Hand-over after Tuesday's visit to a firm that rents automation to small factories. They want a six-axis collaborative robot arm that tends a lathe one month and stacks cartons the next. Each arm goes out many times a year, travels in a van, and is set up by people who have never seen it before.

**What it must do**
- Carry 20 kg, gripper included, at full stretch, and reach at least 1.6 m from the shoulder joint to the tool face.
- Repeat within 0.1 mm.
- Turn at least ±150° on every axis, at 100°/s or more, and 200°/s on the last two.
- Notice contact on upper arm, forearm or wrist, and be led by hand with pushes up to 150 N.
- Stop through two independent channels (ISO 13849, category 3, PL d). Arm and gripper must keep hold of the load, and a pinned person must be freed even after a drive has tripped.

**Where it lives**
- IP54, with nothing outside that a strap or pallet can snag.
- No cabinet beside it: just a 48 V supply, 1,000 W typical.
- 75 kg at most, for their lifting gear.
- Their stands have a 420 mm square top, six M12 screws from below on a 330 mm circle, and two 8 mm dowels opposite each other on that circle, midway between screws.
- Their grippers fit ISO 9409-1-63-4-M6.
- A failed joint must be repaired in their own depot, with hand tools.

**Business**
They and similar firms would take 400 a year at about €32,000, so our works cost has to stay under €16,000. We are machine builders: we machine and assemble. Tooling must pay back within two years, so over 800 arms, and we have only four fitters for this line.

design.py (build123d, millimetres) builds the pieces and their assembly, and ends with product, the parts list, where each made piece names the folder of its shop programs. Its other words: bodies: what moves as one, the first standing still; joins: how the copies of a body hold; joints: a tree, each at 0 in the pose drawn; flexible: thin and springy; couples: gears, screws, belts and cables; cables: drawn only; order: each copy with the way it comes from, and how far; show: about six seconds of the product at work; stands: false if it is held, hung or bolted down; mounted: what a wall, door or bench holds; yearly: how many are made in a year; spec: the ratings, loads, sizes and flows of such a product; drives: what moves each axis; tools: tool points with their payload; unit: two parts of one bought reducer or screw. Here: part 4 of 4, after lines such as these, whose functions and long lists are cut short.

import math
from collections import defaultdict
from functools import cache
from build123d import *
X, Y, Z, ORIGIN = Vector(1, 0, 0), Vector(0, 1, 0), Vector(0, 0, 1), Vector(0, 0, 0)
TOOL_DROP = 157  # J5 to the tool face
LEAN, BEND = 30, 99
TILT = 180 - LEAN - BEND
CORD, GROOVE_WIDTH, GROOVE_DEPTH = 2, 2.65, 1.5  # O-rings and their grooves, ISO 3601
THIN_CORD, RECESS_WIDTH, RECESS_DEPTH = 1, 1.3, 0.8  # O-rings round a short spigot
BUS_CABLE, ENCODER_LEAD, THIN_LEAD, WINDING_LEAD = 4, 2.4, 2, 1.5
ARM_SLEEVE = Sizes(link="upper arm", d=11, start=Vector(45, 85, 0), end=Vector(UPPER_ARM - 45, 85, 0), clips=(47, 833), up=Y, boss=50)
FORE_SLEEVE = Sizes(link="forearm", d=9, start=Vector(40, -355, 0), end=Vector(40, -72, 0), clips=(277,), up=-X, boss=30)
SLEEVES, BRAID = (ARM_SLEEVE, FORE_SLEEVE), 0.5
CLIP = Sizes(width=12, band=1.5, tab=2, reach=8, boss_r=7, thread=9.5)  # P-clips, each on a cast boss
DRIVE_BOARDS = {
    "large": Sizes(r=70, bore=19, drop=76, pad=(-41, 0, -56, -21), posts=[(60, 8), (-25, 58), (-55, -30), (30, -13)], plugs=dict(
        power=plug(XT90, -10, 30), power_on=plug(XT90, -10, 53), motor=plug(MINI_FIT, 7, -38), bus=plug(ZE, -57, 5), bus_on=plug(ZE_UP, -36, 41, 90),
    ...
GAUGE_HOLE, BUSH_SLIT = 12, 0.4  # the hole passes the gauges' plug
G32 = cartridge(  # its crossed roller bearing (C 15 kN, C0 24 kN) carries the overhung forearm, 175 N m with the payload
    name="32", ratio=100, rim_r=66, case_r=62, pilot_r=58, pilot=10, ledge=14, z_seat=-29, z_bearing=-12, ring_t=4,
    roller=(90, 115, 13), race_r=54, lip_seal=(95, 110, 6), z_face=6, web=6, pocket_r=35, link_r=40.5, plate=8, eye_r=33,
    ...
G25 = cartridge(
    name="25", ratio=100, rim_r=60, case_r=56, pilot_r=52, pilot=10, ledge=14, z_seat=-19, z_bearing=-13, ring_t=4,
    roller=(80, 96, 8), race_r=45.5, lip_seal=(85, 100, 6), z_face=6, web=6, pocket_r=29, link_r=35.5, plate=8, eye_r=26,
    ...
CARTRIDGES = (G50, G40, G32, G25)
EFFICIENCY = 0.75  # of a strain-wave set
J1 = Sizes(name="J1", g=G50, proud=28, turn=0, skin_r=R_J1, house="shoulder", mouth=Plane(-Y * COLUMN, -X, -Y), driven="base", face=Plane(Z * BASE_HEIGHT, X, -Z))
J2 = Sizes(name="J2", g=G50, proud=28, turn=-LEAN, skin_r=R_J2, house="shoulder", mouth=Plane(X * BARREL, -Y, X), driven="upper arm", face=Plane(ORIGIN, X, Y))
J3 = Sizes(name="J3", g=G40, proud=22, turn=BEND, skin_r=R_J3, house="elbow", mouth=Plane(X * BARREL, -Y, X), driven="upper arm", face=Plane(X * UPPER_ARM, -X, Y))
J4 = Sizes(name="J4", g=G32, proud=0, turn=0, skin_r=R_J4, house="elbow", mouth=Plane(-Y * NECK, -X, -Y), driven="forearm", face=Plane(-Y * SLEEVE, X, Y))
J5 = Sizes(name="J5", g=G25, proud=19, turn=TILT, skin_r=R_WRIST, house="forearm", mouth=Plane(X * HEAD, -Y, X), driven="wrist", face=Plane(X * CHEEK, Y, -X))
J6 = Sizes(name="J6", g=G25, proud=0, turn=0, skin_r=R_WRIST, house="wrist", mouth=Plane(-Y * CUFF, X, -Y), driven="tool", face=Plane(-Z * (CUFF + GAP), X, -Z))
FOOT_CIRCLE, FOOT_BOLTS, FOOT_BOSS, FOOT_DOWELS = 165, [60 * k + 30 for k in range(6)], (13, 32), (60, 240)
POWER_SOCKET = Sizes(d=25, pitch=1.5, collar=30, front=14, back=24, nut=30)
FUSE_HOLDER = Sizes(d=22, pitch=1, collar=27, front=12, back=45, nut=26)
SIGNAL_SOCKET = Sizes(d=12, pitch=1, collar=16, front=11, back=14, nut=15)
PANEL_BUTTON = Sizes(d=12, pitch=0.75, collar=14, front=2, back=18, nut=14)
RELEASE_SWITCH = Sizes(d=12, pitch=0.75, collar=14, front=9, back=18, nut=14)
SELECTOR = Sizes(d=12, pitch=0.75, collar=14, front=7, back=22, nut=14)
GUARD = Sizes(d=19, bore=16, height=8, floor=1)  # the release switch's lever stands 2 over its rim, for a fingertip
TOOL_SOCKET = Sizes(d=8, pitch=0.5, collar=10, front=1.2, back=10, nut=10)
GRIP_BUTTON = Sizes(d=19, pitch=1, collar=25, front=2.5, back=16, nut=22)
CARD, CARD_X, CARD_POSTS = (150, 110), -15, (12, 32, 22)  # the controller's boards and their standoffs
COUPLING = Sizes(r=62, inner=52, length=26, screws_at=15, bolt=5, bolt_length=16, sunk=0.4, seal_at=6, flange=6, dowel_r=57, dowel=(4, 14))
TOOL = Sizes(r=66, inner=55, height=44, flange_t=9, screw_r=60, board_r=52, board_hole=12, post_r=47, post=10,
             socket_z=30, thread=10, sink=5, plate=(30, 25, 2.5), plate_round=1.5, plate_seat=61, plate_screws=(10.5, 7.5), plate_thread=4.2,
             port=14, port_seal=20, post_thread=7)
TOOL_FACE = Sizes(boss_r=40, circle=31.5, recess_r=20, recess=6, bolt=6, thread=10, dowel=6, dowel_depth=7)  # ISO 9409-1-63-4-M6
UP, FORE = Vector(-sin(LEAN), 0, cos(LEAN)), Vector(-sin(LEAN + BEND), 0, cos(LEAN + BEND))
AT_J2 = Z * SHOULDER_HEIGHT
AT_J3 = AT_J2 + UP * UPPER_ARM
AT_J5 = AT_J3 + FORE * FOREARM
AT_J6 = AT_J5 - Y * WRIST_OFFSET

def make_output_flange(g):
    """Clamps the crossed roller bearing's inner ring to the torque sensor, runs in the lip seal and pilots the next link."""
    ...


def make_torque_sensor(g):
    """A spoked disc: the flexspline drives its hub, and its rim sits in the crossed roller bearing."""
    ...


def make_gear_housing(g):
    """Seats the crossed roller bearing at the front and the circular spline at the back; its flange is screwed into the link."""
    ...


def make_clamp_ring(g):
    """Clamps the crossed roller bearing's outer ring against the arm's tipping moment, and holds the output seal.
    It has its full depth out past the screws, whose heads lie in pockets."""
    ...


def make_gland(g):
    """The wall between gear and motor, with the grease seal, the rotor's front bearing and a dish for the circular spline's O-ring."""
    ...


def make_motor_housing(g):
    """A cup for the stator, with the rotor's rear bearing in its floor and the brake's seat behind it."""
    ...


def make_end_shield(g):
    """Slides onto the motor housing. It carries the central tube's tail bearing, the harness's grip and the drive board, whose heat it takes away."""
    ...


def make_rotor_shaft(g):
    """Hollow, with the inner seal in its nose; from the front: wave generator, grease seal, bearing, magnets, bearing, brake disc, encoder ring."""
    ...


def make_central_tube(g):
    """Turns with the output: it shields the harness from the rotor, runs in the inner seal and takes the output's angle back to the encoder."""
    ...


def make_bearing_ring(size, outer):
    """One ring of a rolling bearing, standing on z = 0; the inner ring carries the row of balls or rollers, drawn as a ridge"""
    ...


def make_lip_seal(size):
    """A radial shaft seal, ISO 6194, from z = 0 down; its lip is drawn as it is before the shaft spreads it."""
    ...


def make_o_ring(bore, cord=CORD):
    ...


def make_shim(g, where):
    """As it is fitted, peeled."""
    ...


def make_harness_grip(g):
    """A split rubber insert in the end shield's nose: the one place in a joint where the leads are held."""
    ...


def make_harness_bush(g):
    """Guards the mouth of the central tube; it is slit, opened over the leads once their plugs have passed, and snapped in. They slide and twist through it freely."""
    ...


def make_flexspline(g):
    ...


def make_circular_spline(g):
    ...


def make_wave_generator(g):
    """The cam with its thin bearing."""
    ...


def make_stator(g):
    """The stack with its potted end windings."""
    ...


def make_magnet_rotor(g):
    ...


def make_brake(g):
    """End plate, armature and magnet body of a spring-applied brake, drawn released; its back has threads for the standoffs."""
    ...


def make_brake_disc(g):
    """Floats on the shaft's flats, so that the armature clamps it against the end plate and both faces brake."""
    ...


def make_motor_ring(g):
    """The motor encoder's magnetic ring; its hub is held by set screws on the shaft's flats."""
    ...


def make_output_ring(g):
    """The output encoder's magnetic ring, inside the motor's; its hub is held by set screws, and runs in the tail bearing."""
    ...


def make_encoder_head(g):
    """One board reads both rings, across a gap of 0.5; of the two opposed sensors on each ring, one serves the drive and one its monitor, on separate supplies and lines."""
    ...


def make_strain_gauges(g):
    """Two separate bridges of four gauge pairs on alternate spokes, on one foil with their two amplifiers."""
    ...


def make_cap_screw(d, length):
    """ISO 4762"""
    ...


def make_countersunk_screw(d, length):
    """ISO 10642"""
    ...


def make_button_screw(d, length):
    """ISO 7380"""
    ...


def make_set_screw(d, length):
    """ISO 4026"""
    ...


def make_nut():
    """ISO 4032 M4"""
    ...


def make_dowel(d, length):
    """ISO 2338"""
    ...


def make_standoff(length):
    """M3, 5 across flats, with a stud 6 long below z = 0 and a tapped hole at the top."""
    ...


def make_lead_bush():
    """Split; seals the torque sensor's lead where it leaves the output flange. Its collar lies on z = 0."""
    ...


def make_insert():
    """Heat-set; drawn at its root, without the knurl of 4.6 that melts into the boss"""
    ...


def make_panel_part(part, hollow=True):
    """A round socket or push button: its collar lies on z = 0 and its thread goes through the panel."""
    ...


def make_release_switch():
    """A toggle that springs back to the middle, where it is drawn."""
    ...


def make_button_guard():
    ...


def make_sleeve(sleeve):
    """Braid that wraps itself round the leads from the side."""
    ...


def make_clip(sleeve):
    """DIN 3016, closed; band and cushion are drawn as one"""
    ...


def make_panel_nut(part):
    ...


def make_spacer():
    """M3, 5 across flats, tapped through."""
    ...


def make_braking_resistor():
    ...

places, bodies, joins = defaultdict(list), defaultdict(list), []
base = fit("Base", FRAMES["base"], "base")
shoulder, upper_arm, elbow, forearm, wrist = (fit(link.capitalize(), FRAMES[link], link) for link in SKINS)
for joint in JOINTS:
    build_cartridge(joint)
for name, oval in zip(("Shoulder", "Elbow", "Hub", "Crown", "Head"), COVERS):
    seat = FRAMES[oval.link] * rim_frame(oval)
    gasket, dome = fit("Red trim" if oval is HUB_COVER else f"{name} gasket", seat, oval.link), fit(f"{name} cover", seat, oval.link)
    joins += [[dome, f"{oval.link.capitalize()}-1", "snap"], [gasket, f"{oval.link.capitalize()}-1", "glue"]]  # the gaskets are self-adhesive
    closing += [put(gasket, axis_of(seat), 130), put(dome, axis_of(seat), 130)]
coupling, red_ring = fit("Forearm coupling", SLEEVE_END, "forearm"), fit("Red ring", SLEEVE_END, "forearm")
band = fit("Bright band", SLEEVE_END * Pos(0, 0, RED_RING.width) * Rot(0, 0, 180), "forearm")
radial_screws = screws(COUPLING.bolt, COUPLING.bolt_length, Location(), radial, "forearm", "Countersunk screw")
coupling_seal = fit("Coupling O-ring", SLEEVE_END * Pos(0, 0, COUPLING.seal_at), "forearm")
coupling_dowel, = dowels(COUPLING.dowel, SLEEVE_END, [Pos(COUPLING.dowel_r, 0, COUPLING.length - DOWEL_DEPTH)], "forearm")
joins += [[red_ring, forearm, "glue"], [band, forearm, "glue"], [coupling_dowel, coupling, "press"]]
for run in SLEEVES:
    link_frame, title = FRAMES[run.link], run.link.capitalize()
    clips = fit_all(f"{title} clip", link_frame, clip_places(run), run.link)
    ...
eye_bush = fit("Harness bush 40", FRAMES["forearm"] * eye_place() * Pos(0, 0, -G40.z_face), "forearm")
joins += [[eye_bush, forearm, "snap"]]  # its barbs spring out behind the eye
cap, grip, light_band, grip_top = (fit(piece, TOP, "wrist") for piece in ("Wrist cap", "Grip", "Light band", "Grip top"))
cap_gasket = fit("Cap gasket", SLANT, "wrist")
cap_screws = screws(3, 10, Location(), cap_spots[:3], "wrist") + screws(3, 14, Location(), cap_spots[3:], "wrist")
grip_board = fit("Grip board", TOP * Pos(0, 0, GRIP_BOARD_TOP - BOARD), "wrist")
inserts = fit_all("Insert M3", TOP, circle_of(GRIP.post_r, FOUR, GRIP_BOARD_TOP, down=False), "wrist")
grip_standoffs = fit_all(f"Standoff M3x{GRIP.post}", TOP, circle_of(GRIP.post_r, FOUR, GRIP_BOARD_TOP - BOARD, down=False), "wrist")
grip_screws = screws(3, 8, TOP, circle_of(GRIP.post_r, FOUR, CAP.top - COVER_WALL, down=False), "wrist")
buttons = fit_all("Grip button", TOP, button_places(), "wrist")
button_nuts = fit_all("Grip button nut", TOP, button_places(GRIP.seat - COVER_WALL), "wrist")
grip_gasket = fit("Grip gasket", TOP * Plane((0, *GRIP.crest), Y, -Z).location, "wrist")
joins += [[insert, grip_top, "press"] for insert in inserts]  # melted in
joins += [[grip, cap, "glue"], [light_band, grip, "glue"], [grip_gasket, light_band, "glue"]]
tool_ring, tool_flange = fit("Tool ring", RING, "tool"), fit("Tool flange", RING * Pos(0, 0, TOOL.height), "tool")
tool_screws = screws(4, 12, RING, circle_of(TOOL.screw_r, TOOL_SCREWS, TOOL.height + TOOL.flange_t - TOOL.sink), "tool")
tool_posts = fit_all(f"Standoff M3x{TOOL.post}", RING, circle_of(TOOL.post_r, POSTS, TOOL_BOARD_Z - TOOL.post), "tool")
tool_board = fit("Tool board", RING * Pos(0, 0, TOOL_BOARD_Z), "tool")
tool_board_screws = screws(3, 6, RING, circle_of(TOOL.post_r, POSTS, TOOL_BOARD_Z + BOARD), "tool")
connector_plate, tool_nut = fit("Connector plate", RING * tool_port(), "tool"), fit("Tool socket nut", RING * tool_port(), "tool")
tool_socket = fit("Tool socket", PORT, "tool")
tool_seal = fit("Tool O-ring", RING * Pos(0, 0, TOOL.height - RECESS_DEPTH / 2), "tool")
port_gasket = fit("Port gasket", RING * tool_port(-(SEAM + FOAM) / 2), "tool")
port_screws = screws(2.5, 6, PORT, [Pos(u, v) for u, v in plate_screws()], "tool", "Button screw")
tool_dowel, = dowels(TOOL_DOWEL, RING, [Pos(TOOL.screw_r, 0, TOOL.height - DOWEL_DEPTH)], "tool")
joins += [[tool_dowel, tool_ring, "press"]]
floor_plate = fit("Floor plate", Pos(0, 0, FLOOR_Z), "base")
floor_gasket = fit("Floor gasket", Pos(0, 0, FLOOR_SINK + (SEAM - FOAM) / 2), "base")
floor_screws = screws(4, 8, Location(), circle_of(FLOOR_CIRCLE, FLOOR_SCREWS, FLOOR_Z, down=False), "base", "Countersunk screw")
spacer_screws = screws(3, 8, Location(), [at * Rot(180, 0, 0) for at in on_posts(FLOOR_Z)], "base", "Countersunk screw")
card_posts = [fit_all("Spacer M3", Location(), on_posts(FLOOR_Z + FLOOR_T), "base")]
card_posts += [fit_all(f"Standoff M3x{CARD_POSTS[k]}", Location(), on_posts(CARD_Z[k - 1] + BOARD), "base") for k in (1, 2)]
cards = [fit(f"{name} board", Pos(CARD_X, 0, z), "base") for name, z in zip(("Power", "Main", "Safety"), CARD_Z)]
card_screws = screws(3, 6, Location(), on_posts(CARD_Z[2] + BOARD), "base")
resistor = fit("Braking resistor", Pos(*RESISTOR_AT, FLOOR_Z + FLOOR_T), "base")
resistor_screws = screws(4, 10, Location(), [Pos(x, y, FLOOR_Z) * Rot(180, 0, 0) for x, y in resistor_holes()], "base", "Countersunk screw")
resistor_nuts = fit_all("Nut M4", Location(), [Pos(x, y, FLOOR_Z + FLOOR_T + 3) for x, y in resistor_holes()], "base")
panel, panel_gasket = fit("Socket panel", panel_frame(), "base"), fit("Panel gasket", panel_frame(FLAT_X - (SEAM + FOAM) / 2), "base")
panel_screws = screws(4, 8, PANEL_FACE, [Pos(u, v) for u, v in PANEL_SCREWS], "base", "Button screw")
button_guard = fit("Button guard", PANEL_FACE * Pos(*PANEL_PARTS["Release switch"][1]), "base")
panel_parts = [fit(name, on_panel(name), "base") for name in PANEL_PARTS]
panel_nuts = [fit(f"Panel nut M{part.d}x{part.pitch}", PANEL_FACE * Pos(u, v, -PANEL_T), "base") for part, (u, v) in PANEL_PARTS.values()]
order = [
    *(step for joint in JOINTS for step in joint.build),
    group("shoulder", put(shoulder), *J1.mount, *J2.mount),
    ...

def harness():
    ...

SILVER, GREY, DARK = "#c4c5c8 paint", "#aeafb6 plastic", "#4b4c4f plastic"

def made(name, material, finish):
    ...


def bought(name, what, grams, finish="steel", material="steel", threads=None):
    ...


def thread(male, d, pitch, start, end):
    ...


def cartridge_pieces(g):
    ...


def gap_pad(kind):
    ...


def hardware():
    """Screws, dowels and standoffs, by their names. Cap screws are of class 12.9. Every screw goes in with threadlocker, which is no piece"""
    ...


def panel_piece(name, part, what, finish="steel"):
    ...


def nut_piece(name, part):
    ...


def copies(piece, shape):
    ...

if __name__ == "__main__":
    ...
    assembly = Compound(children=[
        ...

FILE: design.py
        *copies("Gear housing 32", make_gear_housing(G32)),  # Gear housing 32
        *copies("Clamp ring 32", make_clamp_ring(G32)),  # Clamp ring 32
        *copies("Gland 32", make_gland(G32)),  # Gland 32
        *copies("Motor housing 32", make_motor_housing(G32)),  # Motor housing 32
        *copies("End shield 32", make_end_shield(G32)),  # End shield 32
        *copies("Torque sensor 32", make_torque_sensor(G32)),  # Torque sensor 32
        *copies("Rotor shaft 32", make_rotor_shaft(G32)),  # Rotor shaft 32
        *copies("Central tube 32", make_central_tube(G32)),  # Central tube 32
        *copies("Wave generator 32", make_wave_generator(G32)),  # Wave generator 32
        *copies("Flexspline 32", make_flexspline(G32)),  # Flexspline 32
        *copies("Circular spline 32", make_circular_spline(G32)),  # Circular spline 32
        *copies("Roller bearing inner 32", make_bearing_ring(G32.roller, False)),  # Roller bearing inner 32
        *copies("Roller bearing outer 32", make_bearing_ring(G32.roller, True)),  # Roller bearing outer 32
        *copies("Front bearing inner 32", make_bearing_ring(G32.front_ball, False)),  # Front bearing inner 32
        *copies("Front bearing outer 32", make_bearing_ring(G32.front_ball, True)),  # Front bearing outer 32
        *copies("Rear bearing inner 32", make_bearing_ring(G32.rear_ball, False)),  # Rear bearing inner 32
        *copies("Rear bearing outer 32", make_bearing_ring(G32.rear_ball, True)),  # Rear bearing outer 32
        *copies("Tail bearing inner 32", make_bearing_ring(G32.tail_ball, False)),  # Tail bearing inner 32
        *copies("Tail bearing outer 32", make_bearing_ring(G32.tail_ball, True)),  # Tail bearing outer 32
        *copies("Motor stator 32", make_stator(G32)),  # Motor stator 32
        *copies("Motor rotor 32", make_magnet_rotor(G32)),  # Motor rotor 32
        *copies("Brake 32", make_brake(G32)),  # Brake 32
        *copies("Brake disc 32", make_brake_disc(G32)),  # Brake disc 32
        *copies("Encoder head 32", make_encoder_head(G32)),  # Encoder head 32
        *copies("Motor encoder ring 32", make_motor_ring(G32)),  # Motor encoder ring 32
        *copies("Output encoder ring 32", make_output_ring(G32)),  # Output encoder ring 32
        *copies("Strain gauges 32", make_strain_gauges(G32)),  # Strain gauges 32
        *copies("Output seal 32", make_lip_seal(G32.lip_seal)),  # Output seal 32
        *copies("Grease seal 32", make_lip_seal(G32.grease_seal)),  # Grease seal 32
        *copies("Inner seal 32", make_lip_seal(G32.inner_seal)),  # Inner seal 32
        *copies("Inner shim 32", make_shim(G32, "Inner")),  # Inner shim 32
        *copies("Outer shim 32", make_shim(G32, "Outer")),  # Outer shim 32
        *copies("Rotor shim 32", make_shim(G32, "Rotor")),  # Rotor shim 32
        *copies("Harness grip 32", make_harness_grip(G32)),  # Harness grip 32
        *copies("Harness bush 32", make_harness_bush(G32)),  # Harness bush 32
        *copies("Clamp O-ring 32", make_o_ring(G32.roller[1], THIN_CORD)),  # Clamp O-ring 32
        *copies("Spline O-ring 32", make_o_ring(2 * G32.room_r, THIN_CORD)),  # Spline O-ring 32
        *copies("Housing O-ring 32", make_o_ring(2 * (G32.pilot_r - GROOVE_DEPTH))),  # Housing O-ring 32
        *copies("Flange O-ring 32", make_o_ring(2 * (G32.out_r - GROOVE_DEPTH))),  # Flange O-ring 32
        *copies("Output flange 25", make_output_flange(G25)),  # Output flange 25
        *copies("Gear housing 25", make_gear_housing(G25)),  # Gear housing 25
        *copies("Clamp ring 25", make_clamp_ring(G25)),  # Clamp ring 25
        *copies("Gland 25", make_gland(G25)),  # Gland 25

        *copies("Motor housing 25", make_motor_housing(G25)),  # Motor housing 25
        *copies("End shield 25", make_end_shield(G25)),  # End shield 25
        *copies("Torque sensor 25", make_torque_sensor(G25)),  # Torque sensor 25
        *copies("Rotor shaft 25", make_rotor_shaft(G25)),  # Rotor shaft 25
        *copies("Central tube 25", make_central_tube(G25)),  # Central tube 25
        *copies("Wave generator 25", make_wave_generator(G25)),  # Wave generator 25
        *copies("Flexspline 25", make_flexspline(G25)),  # Flexspline 25
        *copies("Circular spline 25", make_circular_spline(G25)),  # Circular spline 25
        *copies("Roller bearing inner 25", make_bearing_ring(G25.roller, False)),  # Roller bearing inner 25
        *copies("Roller bearing outer 25", make_bearing_ring(G25.roller, True)),  # Roller bearing outer 25
        *copies("Front bearing inner 25", make_bearing_ring(G25.front_ball, False)),  # Front bearing inner 25
        *copies("Front bearing outer 25", make_bearing_ring(G25.front_ball, True)),  # Front bearing outer 25
        *copies("Rear bearing inner 25", make_bearing_ring(G25.rear_ball, False)),  # Rear bearing inner 25
        *copies("Rear bearing outer 25", make_bearing_ring(G25.rear_ball, True)),  # Rear bearing outer 25
        *copies("Tail bearing inner 25", make_bearing_ring(G25.tail_ball, False)),  # Tail bearing inner 25
        *copies("Tail bearing outer 25", make_bearing_ring(G25.tail_ball, True)),  # Tail bearing outer 25
        *copies("Motor stator 25", make_stator(G25)),  # Motor stator 25
        *copies("Motor rotor 25", make_magnet_rotor(G25)),  # Motor rotor 25
        *copies("Brake 25", make_brake(G25)),  # Brake 25
        *copies("Brake disc 25", make_brake_disc(G25)),  # Brake disc 25
        *copies("Encoder head 25", make_encoder_head(G25)),  # Encoder head 25
        *copies("Motor encoder ring 25", make_motor_ring(G25)),  # Motor encoder ring 25
        *copies("Output encoder ring 25", make_output_ring(G25)),  # Output encoder ring 25
        *copies("Strain gauges 25", make_strain_gauges(G25)),  # Strain gauges 25
        *copies("Output seal 25", make_lip_seal(G25.lip_seal)),  # Output seal 25
        *copies("Grease seal 25", make_lip_seal(G25.grease_seal)),  # Grease seal 25
        *copies("Inner seal 25", make_lip_seal(G25.inner_seal)),  # Inner seal 25
        *copies("Inner shim 25", make_shim(G25, "Inner")),  # Inner shim 25
        *copies("Outer shim 25", make_shim(G25, "Outer")),  # Outer shim 25
        *copies("Rotor shim 25", make_shim(G25, "Rotor")),  # Rotor shim 25
        *copies("Harness grip 25", make_harness_grip(G25)),  # Harness grip 25
        *copies("Harness bush 25", make_harness_bush(G25)),  # Harness bush 25
        *copies("Clamp O-ring 25", make_o_ring(G25.roller[1], THIN_CORD)),  # Clamp O-ring 25
        *copies("Spline O-ring 25", make_o_ring(2 * G25.room_r, THIN_CORD)),  # Spline O-ring 25
        *copies("Housing O-ring 25", make_o_ring(2 * (G25.pilot_r - GROOVE_DEPTH))),  # Housing O-ring 25
        *copies("Flange O-ring 25", make_o_ring(2 * (G25.out_r - GROOVE_DEPTH))),  # Flange O-ring 25
        *copies("Screw M3x5", make_cap_screw(3, 5)),  # Screw M3x5
        *copies("Screw M3x6", make_cap_screw(3, 6)),  # Screw M3x6
        *copies("Screw M3x8", make_cap_screw(3, 8)),  # Screw M3x8
        *copies("Screw M3x10", make_cap_screw(3, 10)),  # Screw M3x10
        *copies("Screw M3x12", make_cap_screw(3, 12)),  # Screw M3x12
        *copies("Screw M3x14", make_cap_screw(3, 14)),  # Screw M3x14
        *copies("Screw M3x16", make_cap_screw(3, 16)),  # Screw M3x16
        *copies("Screw M3x20", make_cap_screw(3, 20)),  # Screw M3x20
        *copies("Screw M4x10", make_cap_screw(4, 10)),  # Screw M4x10
        *copies("Screw M4x12", make_cap_screw(4, 12)),  # Screw M4x12
        *copies("Screw M4x14", make_cap_screw(4, 14)),  # Screw M4x14
        *copies("Screw M4x20", make_cap_screw(4, 20)),  # Screw M4x20
        *copies("Screw M4x25", make_cap_screw(4, 25)),  # Screw M4x25
        *copies("Screw M4x30", make_cap_screw(4, 30)),  # Screw M4x30
        *copies("Screw M4x40", make_cap_screw(4, 40)),  # Screw M4x40
        *copies("Screw M5x12", make_cap_screw(5, 12)),  # Screw M5x12
        *copies("Screw M5x20", make_cap_screw(5, 20)),  # Screw M5x20
        *copies("Screw M5x25", make_cap_screw(5, 25)),  # Screw M5x25
        *copies("Screw M5x35", make_cap_screw(5, 35)),  # Screw M5x35
        *copies("Screw M5x40", make_cap_screw(5, 40)),  # Screw M5x40
        *copies("Screw M6x12", make_cap_screw(6, 12)),  # Screw M6x12
        *copies("Screw M6x25", make_cap_screw(6, 25)),  # Screw M6x25
        *copies("Screw M6x40", make_cap_screw(6, 40)),  # Screw M6x40
        *copies("Screw M6x45", make_cap_screw(6, 45)),  # Screw M6x45
        *copies("Screw M8x16", make_cap_screw(8, 16)),  # Screw M8x16
        *copies("Screw M8x25", make_cap_screw(8, 25)),  # Screw M8x25
        *copies("Screw M8x30", make_cap_screw(8, 30)),  # Screw M8x30
        *copies("Screw M8x50", make_cap_screw(8, 50)),  # Screw M8x50
        *copies("Screw M8x55", make_cap_screw(8, 55)),  # Screw M8x55
        *copies("Screw M12x20", make_cap_screw(12, 20)),  # Screw M12x20
        *copies("Countersunk screw M3x8", make_countersunk_screw(3, 8)),  # Countersunk screw M3x8
        *copies("Countersunk screw M4x8", make_countersunk_screw(4, 8)),  # Countersunk screw M4x8
        *copies("Countersunk screw M4x10", make_countersunk_screw(4, 10)),  # Countersunk screw M4x10
        *copies("Countersunk screw M5x16", make_countersunk_screw(5, 16)),  # Countersunk screw M5x16
        *copies("Button screw M2.5x6", make_button_screw(2.5, 6)),  # Button screw M2.5x6
        *copies("Button screw M4x8", make_button_screw(4, 8)),  # Button screw M4x8
        *copies("Set screw M2.5x3", make_set_screw(2.5, 3)),  # Set screw M2.5x3
        *copies("Set screw M3x6", make_set_screw(3, 6)),  # Set screw M3x6
        *copies("Dowel 3x14", make_dowel(3, 14)),  # Dowel 3x14
        *copies("Dowel 3x28", make_dowel(3, 28)),  # Dowel 3x28
        *copies("Dowel 4x12", make_dowel(4, 12)),  # Dowel 4x12
        *copies("Dowel 4x14", make_dowel(4, 14)),  # Dowel 4x14
        *copies("Dowel 4x16", make_dowel(4, 16)),  # Dowel 4x16
        *copies("Dowel 4x35", make_dowel(4, 35)),  # Dowel 4x35
        *copies("Dowel 5x14", make_dowel(5, 14)),  # Dowel 5x14
        *copies("Dowel 5x40", make_dowel(5, 40)),  # Dowel 5x40
        *copies("Dowel 6x14", make_dowel(6, 14)),  # Dowel 6x14
        *copies("Dowel 6x16", make_dowel(6, 16)),  # Dowel 6x16
        *copies("Dowel 6x50", make_dowel(6, 50)),  # Dowel 6x50
        *copies("Dowel 8x20", make_dowel(8, 20)),  # Dowel 8x20
        *copies("Standoff M3x5", make_standoff(5)),  # Standoff M3x5
        *copies("Standoff M3x8", make_standoff(8)),  # Standoff M3x8
        *copies("Standoff M3x10", make_standoff(10)),  # Standoff M3x10
        *copies("Standoff M3x22", make_standoff(22)),  # Standoff M3x22
        *copies("Standoff M3x32", make_standoff(32)),  # Standoff M3x32
        *copies("Standoff M3x45", make_standoff(45)),  # Standoff M3x45
        *copies("Insert M3", make_insert()),  # Insert M3
        *copies("Lead bush", make_lead_bush()),  # Lead bush
        *copies("Nut M4", make_nut()),  # Nut M4
        *copies("Coupling O-ring", make_o_ring(2 * (COUPLING.r - GROOVE_DEPTH))),  # Coupling O-ring
        *copies("Tool O-ring", make_o_ring(2 * TOOL.inner, THIN_CORD)),  # Tool O-ring
        *copies("Spacer M3", make_spacer()),  # Spacer M3
        *copies("Braking resistor", make_braking_resistor()),  # Braking resistor
        *copies("Power socket", make_panel_part(POWER_SOCKET)),  # Power socket
        *copies("Ethernet socket", make_panel_part(SIGNAL_SOCKET)),  # Ethernet socket
        *copies("IO socket", make_panel_part(SIGNAL_SOCKET)),  # IO socket
        *copies("Safety socket", make_panel_part(SIGNAL_SOCKET)),  # Safety socket
        *copies("Fuse holder", make_panel_part(FUSE_HOLDER, False)),  # Fuse holder
        *copies("Power button", make_panel_part(PANEL_BUTTON, False)),  # Power button
        *copies("Release switch", make_release_switch()),  # Release switch
        *copies("Button guard", make_button_guard()),  # Button guard
        *copies("Joint selector", make_panel_part(SELECTOR, False)),  # Joint selector
        *copies("Upper arm sleeve", make_sleeve(ARM_SLEEVE)),  # Upper arm sleeve
        *copies("Forearm sleeve", make_sleeve(FORE_SLEEVE)),  # Forearm sleeve
        *copies("Upper arm clip", make_clip(ARM_SLEEVE)),  # Upper arm clip
        *copies("Forearm clip", make_clip(FORE_SLEEVE)),  # Forearm clip
        *copies("Tool socket", make_panel_part(TOOL_SOCKET)),  # Tool socket
        *copies("Grip button", make_panel_part(GRIP_BUTTON, False)),  # Grip button
        *copies("Panel nut M25x1.5", make_panel_nut(POWER_SOCKET)),  # Panel nut M25x1.5
        *copies("Panel nut M22x1", make_panel_nut(FUSE_HOLDER)),  # Panel nut M22x1
        *copies("Panel nut M12x1", make_panel_nut(SIGNAL_SOCKET)),  # Panel nut M12x1
        *copies("Panel nut M12x0.75", make_panel_nut(PANEL_BUTTON)),  # Panel nut M12x0.75
        *copies("Tool socket nut", make_panel_nut(TOOL_SOCKET)),  # Tool socket nut
        *copies("Grip button nut", make_panel_nut(GRIP_BUTTON)),  # Grip button nut
    ])

# Each joint: the link it stands on, the link it moves, a point and the way of its axis, its angle as drawn, half its range, its speed
AXES = [(J1, "base", "shoulder", AT_J2, Z, 0, 175, 120), (J2, "shoulder", "upper arm", AT_J2, -Y, LEAN, 175, 120),
        (J3, "upper arm", "elbow", AT_J3, -Y, BEND, 170, 120), (J4, "elbow", "forearm", AT_J3, FORE, 0, 175, 180),
        (J5, "forearm", "wrist", AT_J5, -Y, TILT, 175, 234), (J6, "wrist", "tool", AT_J6, -Z, 0, 175, 234)]

product = {
    "name": "Collaborative robot arm",
    "yearly": 400,
    "pieces": dict([
        *(made(link, "aluminium A356", SILVER) for link in ("Base", "Shoulder", "Upper arm", "Elbow", "Forearm", "Wrist")),
        *(made(f"{name} cover", "PC-ABS", GREY) for name in ("Shoulder", "Elbow", "Hub", "Crown", "Head")),
        *(made(f"{name} gasket", "foam", "#aeafb6 rubber") for name in ("Shoulder", "Elbow", "Crown", "Head", "Cap", "Grip", "Port", "Floor", "Panel")),
        made("Red trim", "foam", "#c0282d rubber"),
        made("Forearm coupling", "aluminium 6061-T6", "aluminium"),
        made("Red ring", "aluminium 6061-T6", "#c0282d anodised aluminium"),
        ("Bright band", {**made("Bright band", "stainless steel 304", "chrome")[1], "flexible": True}),
        made("Wrist cap", "PC-ABS", SILVER), made("Grip", "PC-ABS", DARK), made("Grip top", "PC-ABS", DARK), made("Light band", "PC", "#2fe3e0 plastic"),
        *(made(name, "aluminium 6061-T6", "#6e6f71 anodised aluminium") for name in ("Tool ring", "Tool flange")),
        made("Connector plate", "aluminium 5052-H32", "#87888a anodised aluminium"),
        *(made(name, "aluminium 5052-H32", "aluminium") for name in ("Floor plate", "Socket panel")),
        *(made(name, "FR4", "green plastic") for name in (
            *(f"Drive board {kind}" for kind in DRIVE_BOARDS), "Power board", "Main board", "Safety board", "Tool board", "Grip board")),
        *map(gap_pad, DRIVE_BOARDS),
        *(piece for size in CARTRIDGES for piece in cartridge_pieces(size)),
        *hardware(),
        ("Insert M3", {"bought": "INSERT M3x6"}),
        bought("Lead bush", f"split cable grommet for a hole of {GAUGE_HOLE} and a lead of {THIN_LEAD}", 1, "black rubber", "rubber NBR"),
        ("Nut M4", {"bought": "ISO4032 M4"}),
        ("Coupling O-ring", {"bought": f"ORING {2 * (COUPLING.r - GROOVE_DEPTH):.0f}x{CORD}"}),
        ("Tool O-ring", {"bought": f"ORING {2 * TOOL.inner}x{THIN_CORD}"}),
        bought("Spacer M3", f"hexagon spacer M3x{CARD_POSTS[0]}, tapped through", 2, "brass", "brass", [thread(False, 3, 0.5, ORIGIN, Z * CARD_POSTS[0])]),
        bought("Braking resistor", "braking resistor 0.6 ohm 200 W, 5 kW for half a second, in an aluminium case, with a thermal switch that opens at 120 C",
               420, "#c9a227 anodised aluminium", "aluminium"),
        panel_piece("Power socket", POWER_SOCKET, "round power socket M25, 2 poles, 48 V 60 A"),
        panel_piece("Fuse holder", FUSE_HOLDER, "panel fuse holder M22 with screw cap and a slow fuse 50 A 58 V, IP67", "#2e2f31 plastic"),
        panel_piece("Ethernet socket", SIGNAL_SOCKET, "M12 socket, X-coded, Ethernet"),
        panel_piece("IO socket", SIGNAL_SOCKET, "M12 socket, 12 poles, 24 V 1.5 A"),
        panel_piece("Safety socket", SIGNAL_SOCKET, "M12 socket, 8 poles, for the two channels of stop button, protective stop and enabling switch"),
        panel_piece("Power button", PANEL_BUTTON, "latching push button switch 12 mm, 60 V 1 A, IP67"),
        panel_piece("Release switch", RELEASE_SWITCH, "momentary two-way toggle switch 12 mm with short lever, off in the middle, two poles, 24 V 1 A, IP67"),
        bought("Button guard", f"guard collar for a switch of {RELEASE_SWITCH.d} mm, {GUARD.height} high", 2.5, "#e0b400 anodised aluminium", "aluminium"),
        panel_piece("Joint selector", SELECTOR, "key-operated rotary code switch 12 mm, eight positions, two decks, 24 V 0.1 A, IP67"),
        *(piece for s in SLEEVES for piece in (
            bought(f"{s.link.capitalize()} sleeve", f"self-wrapping braided cable sleeve {s.d} mm", round((s.end - s.start).length * s.d / 800), "black fabric", "fabric"),
            bought(f"{s.link.capitalize()} clip", f"cushioned P-clip DIN 3016, {s.d}x{CLIP.width}", 5, "zinc steel"))),
        panel_piece("Tool socket", TOOL_SOCKET, "M8 socket, 8 poles, 24 V 1 A", "blackened steel"),
        panel_piece("Grip button", GRIP_BUTTON, "push button switch 19 mm, 24 V 50 mA, IP67", "#2e2f31 plastic"),
        *(nut_piece(f"Panel nut M{part.d}x{part.pitch}", part) for part in (POWER_SOCKET, FUSE_HOLDER, SIGNAL_SOCKET, PANEL_BUTTON)),
        nut_piece("Tool socket nut", TOOL_SOCKET), nut_piece("Grip button nut", GRIP_BUTTON),
    ]),
    "bodies": dict(bodies),
    "joins": joins,
    "joints": [
        *({"name": j.name, "type": "hinge", "on": on, "moves": moves, "at": list(at), "axis": list(axis), "range": [-half - drawn, half - drawn]}
          for j, on, moves, at, axis, drawn, half, _ in AXES),
        *({"name": f"{j.name} motor", "type": "hinge", "on": j.house, "moves": f"{j.name} rotor", "at": list(j.fixed.position), "axis": list(axis)}
          for j, _, _, _, axis, *_ in AXES)],
    "couples": [{"follows": f"{j.name} motor", "drive": j.name, "ratio": -j.g.ratio if j.house == on else j.g.ratio, "between": [j.cam, j.cup], "unit": True}
                for j, on, *_ in AXES],
    # The motors' peaks stay within the gears' repeated peaks.
    "drives": [{"joint": j.name, "by": [j.stator, j.magnets], "rated": round(j.g.motor_nm * j.g.ratio * EFFICIENCY),
                "peak": round(j.g.peak_nm * j.g.ratio * EFFICIENCY), "speed": speed, "brake": True} for j, *_, speed in AXES],
    "tools": [{"on": tool_flange, "at": list(AT_J6 - Z * TOOL_DROP), "payload_kg": 20}],
    # Rails
    #   Motors, 48 V, 21 A typical, 50 A rated and 60 A for ten seconds, within which the controller plans its moves: power socket, 50 A fuse in the panel,
    #     two electronic switches in series on the power board (1.2 milliohms in all, with a thermistor), then the red and black strands from drive board
    #     to drive board: 6 mm2 and XT90 as far as J3. Its board has a plug-in 40 A fuse for the wrist, which takes 30 A with all three motors at their
    #     rated output and 60 A at their peaks: 4 mm2 and XT60 to J4. Each small board passes the rail on through a 20 A fuse, and 2.5 mm2: J4's to J5
    #     (18 A, 36 A peak) by two XT30 in parallel, each for 15 A and 30 A peak, and J5's to J6 (9 A, 18 A peak) by one.
    #   AUX, 48 V, 2.5 A: 3 A fuse and the power button's switch on the power board; no stop cuts it. It goes through the safety board and the green strand
    #     to each drive board (12 V, and 3.3 V for each channel's logic, encoders and gauges) and to the tool board (1 A fuse; 24 V, 1 A for the tool socket).
    #   Logic, 24 V, 1 A: made from AUX on the power board; grey cables to the safety and main boards. It leaves the base only as the pulsed test lines.
    #   IO, 24 V, 1.5 A: its own 2 A fuse and current-limited converter on the power board; grey cables to the main board's short-proof outputs and the IO socket.
    # At each joint, to its own drive board
    #   motor: three orange wires, three-phase bridge; its thermistor: white pair. Rated and peak: J1 and J2 45 and 80 A (6 mm2, Mini-Fit Sr),
    #     J3 15 and 30 A (2.5 mm2, MR30), J4 10 and 20 A, J5 and J6 7.5 and 15 A (1.5 mm2, MR30)
    #   brake: blue pair, between STO1 and two low-side switches in series; encoders: grey lead, two SPI; torque sensor: white lead through the central tube, two ADC.
    #   Speed and force are watched twice: beside the drive's processor a monitor, with its own regulator, encoder sensors, gauge bridge and bus node, reports
    #     to the safety board's second processor. When the monitor stops pulsing, the joint's gate drivers are cut and its brake closes.
    # Green strand, rated for torsion: AUX, the stop lines STO1 and STO2 (48 V), and the bus from the main board through the safety board and every drive board
    # Stop button, protective stop and enabling switch plug into the safety socket (yellow cable), each with two pulsed channels. On a stop the drives brake
    #   the arm, and 0.5 s later at most each channel of the safety board drops its stop line and its switch on the power board. Either stop line alone
    #   cuts the gate drivers and closes every brake, with no software between. Each channel has its own fused and clamped supply, holds its line and its
    #   switch on only by pulsing, and reads the other's back.
    # Rescue: the guarded release switch (white cable) does nothing until the key of the joint selector (violet cable) is turned; both channels read both.
    #   At "float" the motors' rail is on, the drives carry the weight of arm and payload, and a hand moves the arm at 250 mm/s at most.
    #   At "J1" to "J6" the rail stays off and that one brake is open while the switch is held to one side, whatever torque the joint reads.
    #   This takes only AUX and the stop lines, so it works after a drive's trip or with a wrist fuse blown. Either channel closes the brake
    #   until the next press at the first movement against that side's arrow, and above 10 degrees a second. The weight is not carried: with the switch held
    #   to the wrong side, a loaded joint that nobody holds sinks about 50 mm a press at full reach.
    #   Held to the right side, it still sinks until the brake has closed; how far has to be tested.
    # Grip buttons: white pairs to the grip board, whose two leads (red: supply and light; black: return and buttons) go to J6's drive board.
    # Braking resistor: white pair (6 mm2, XT90) to the power board's chopper, which takes 92 A, 5 kW, at 55 V; J1, J2 and J3 stopping together from full speed
    #   return 4.9 kW at first and 1.3 kJ in all. Its thermal switch (blue pair) opens the motors' rail. No fan.
    "cables": harness(),
    "order": order,
    "show": [
        {"move": {"J1": 35, "J2": 18, "J3": 2, "J5": -20, "J6": -90}, "seconds": 1.2},
        {"move": {"J2": -12, "J3": -14, "J5": 26}, "seconds": 0.8},
        {"move": {"J1": -75, "J2": 12, "J3": -30, "J4": 60, "J5": -35, "J6": 100}, "seconds": 1.6},
        {"move": {"J2": 24, "J3": -12, "J4": 0, "J5": -12}, "seconds": 1},
        {"move": {"J1": 0, "J2": 0, "J3": 0, "J5": 0, "J6": 0}, "seconds": 1.4}],
    "spec": {"grams": 75000, "volts": 48, "watts": 1000, "ip": 54, "mates": [[tool_flange, f"PCD {2 * TOOL_FACE.circle:.0f}"], [base, f"PCD {2 * FOOT_CIRCLE}"]]},
    "stands": False,
    "mounted": [base],
}
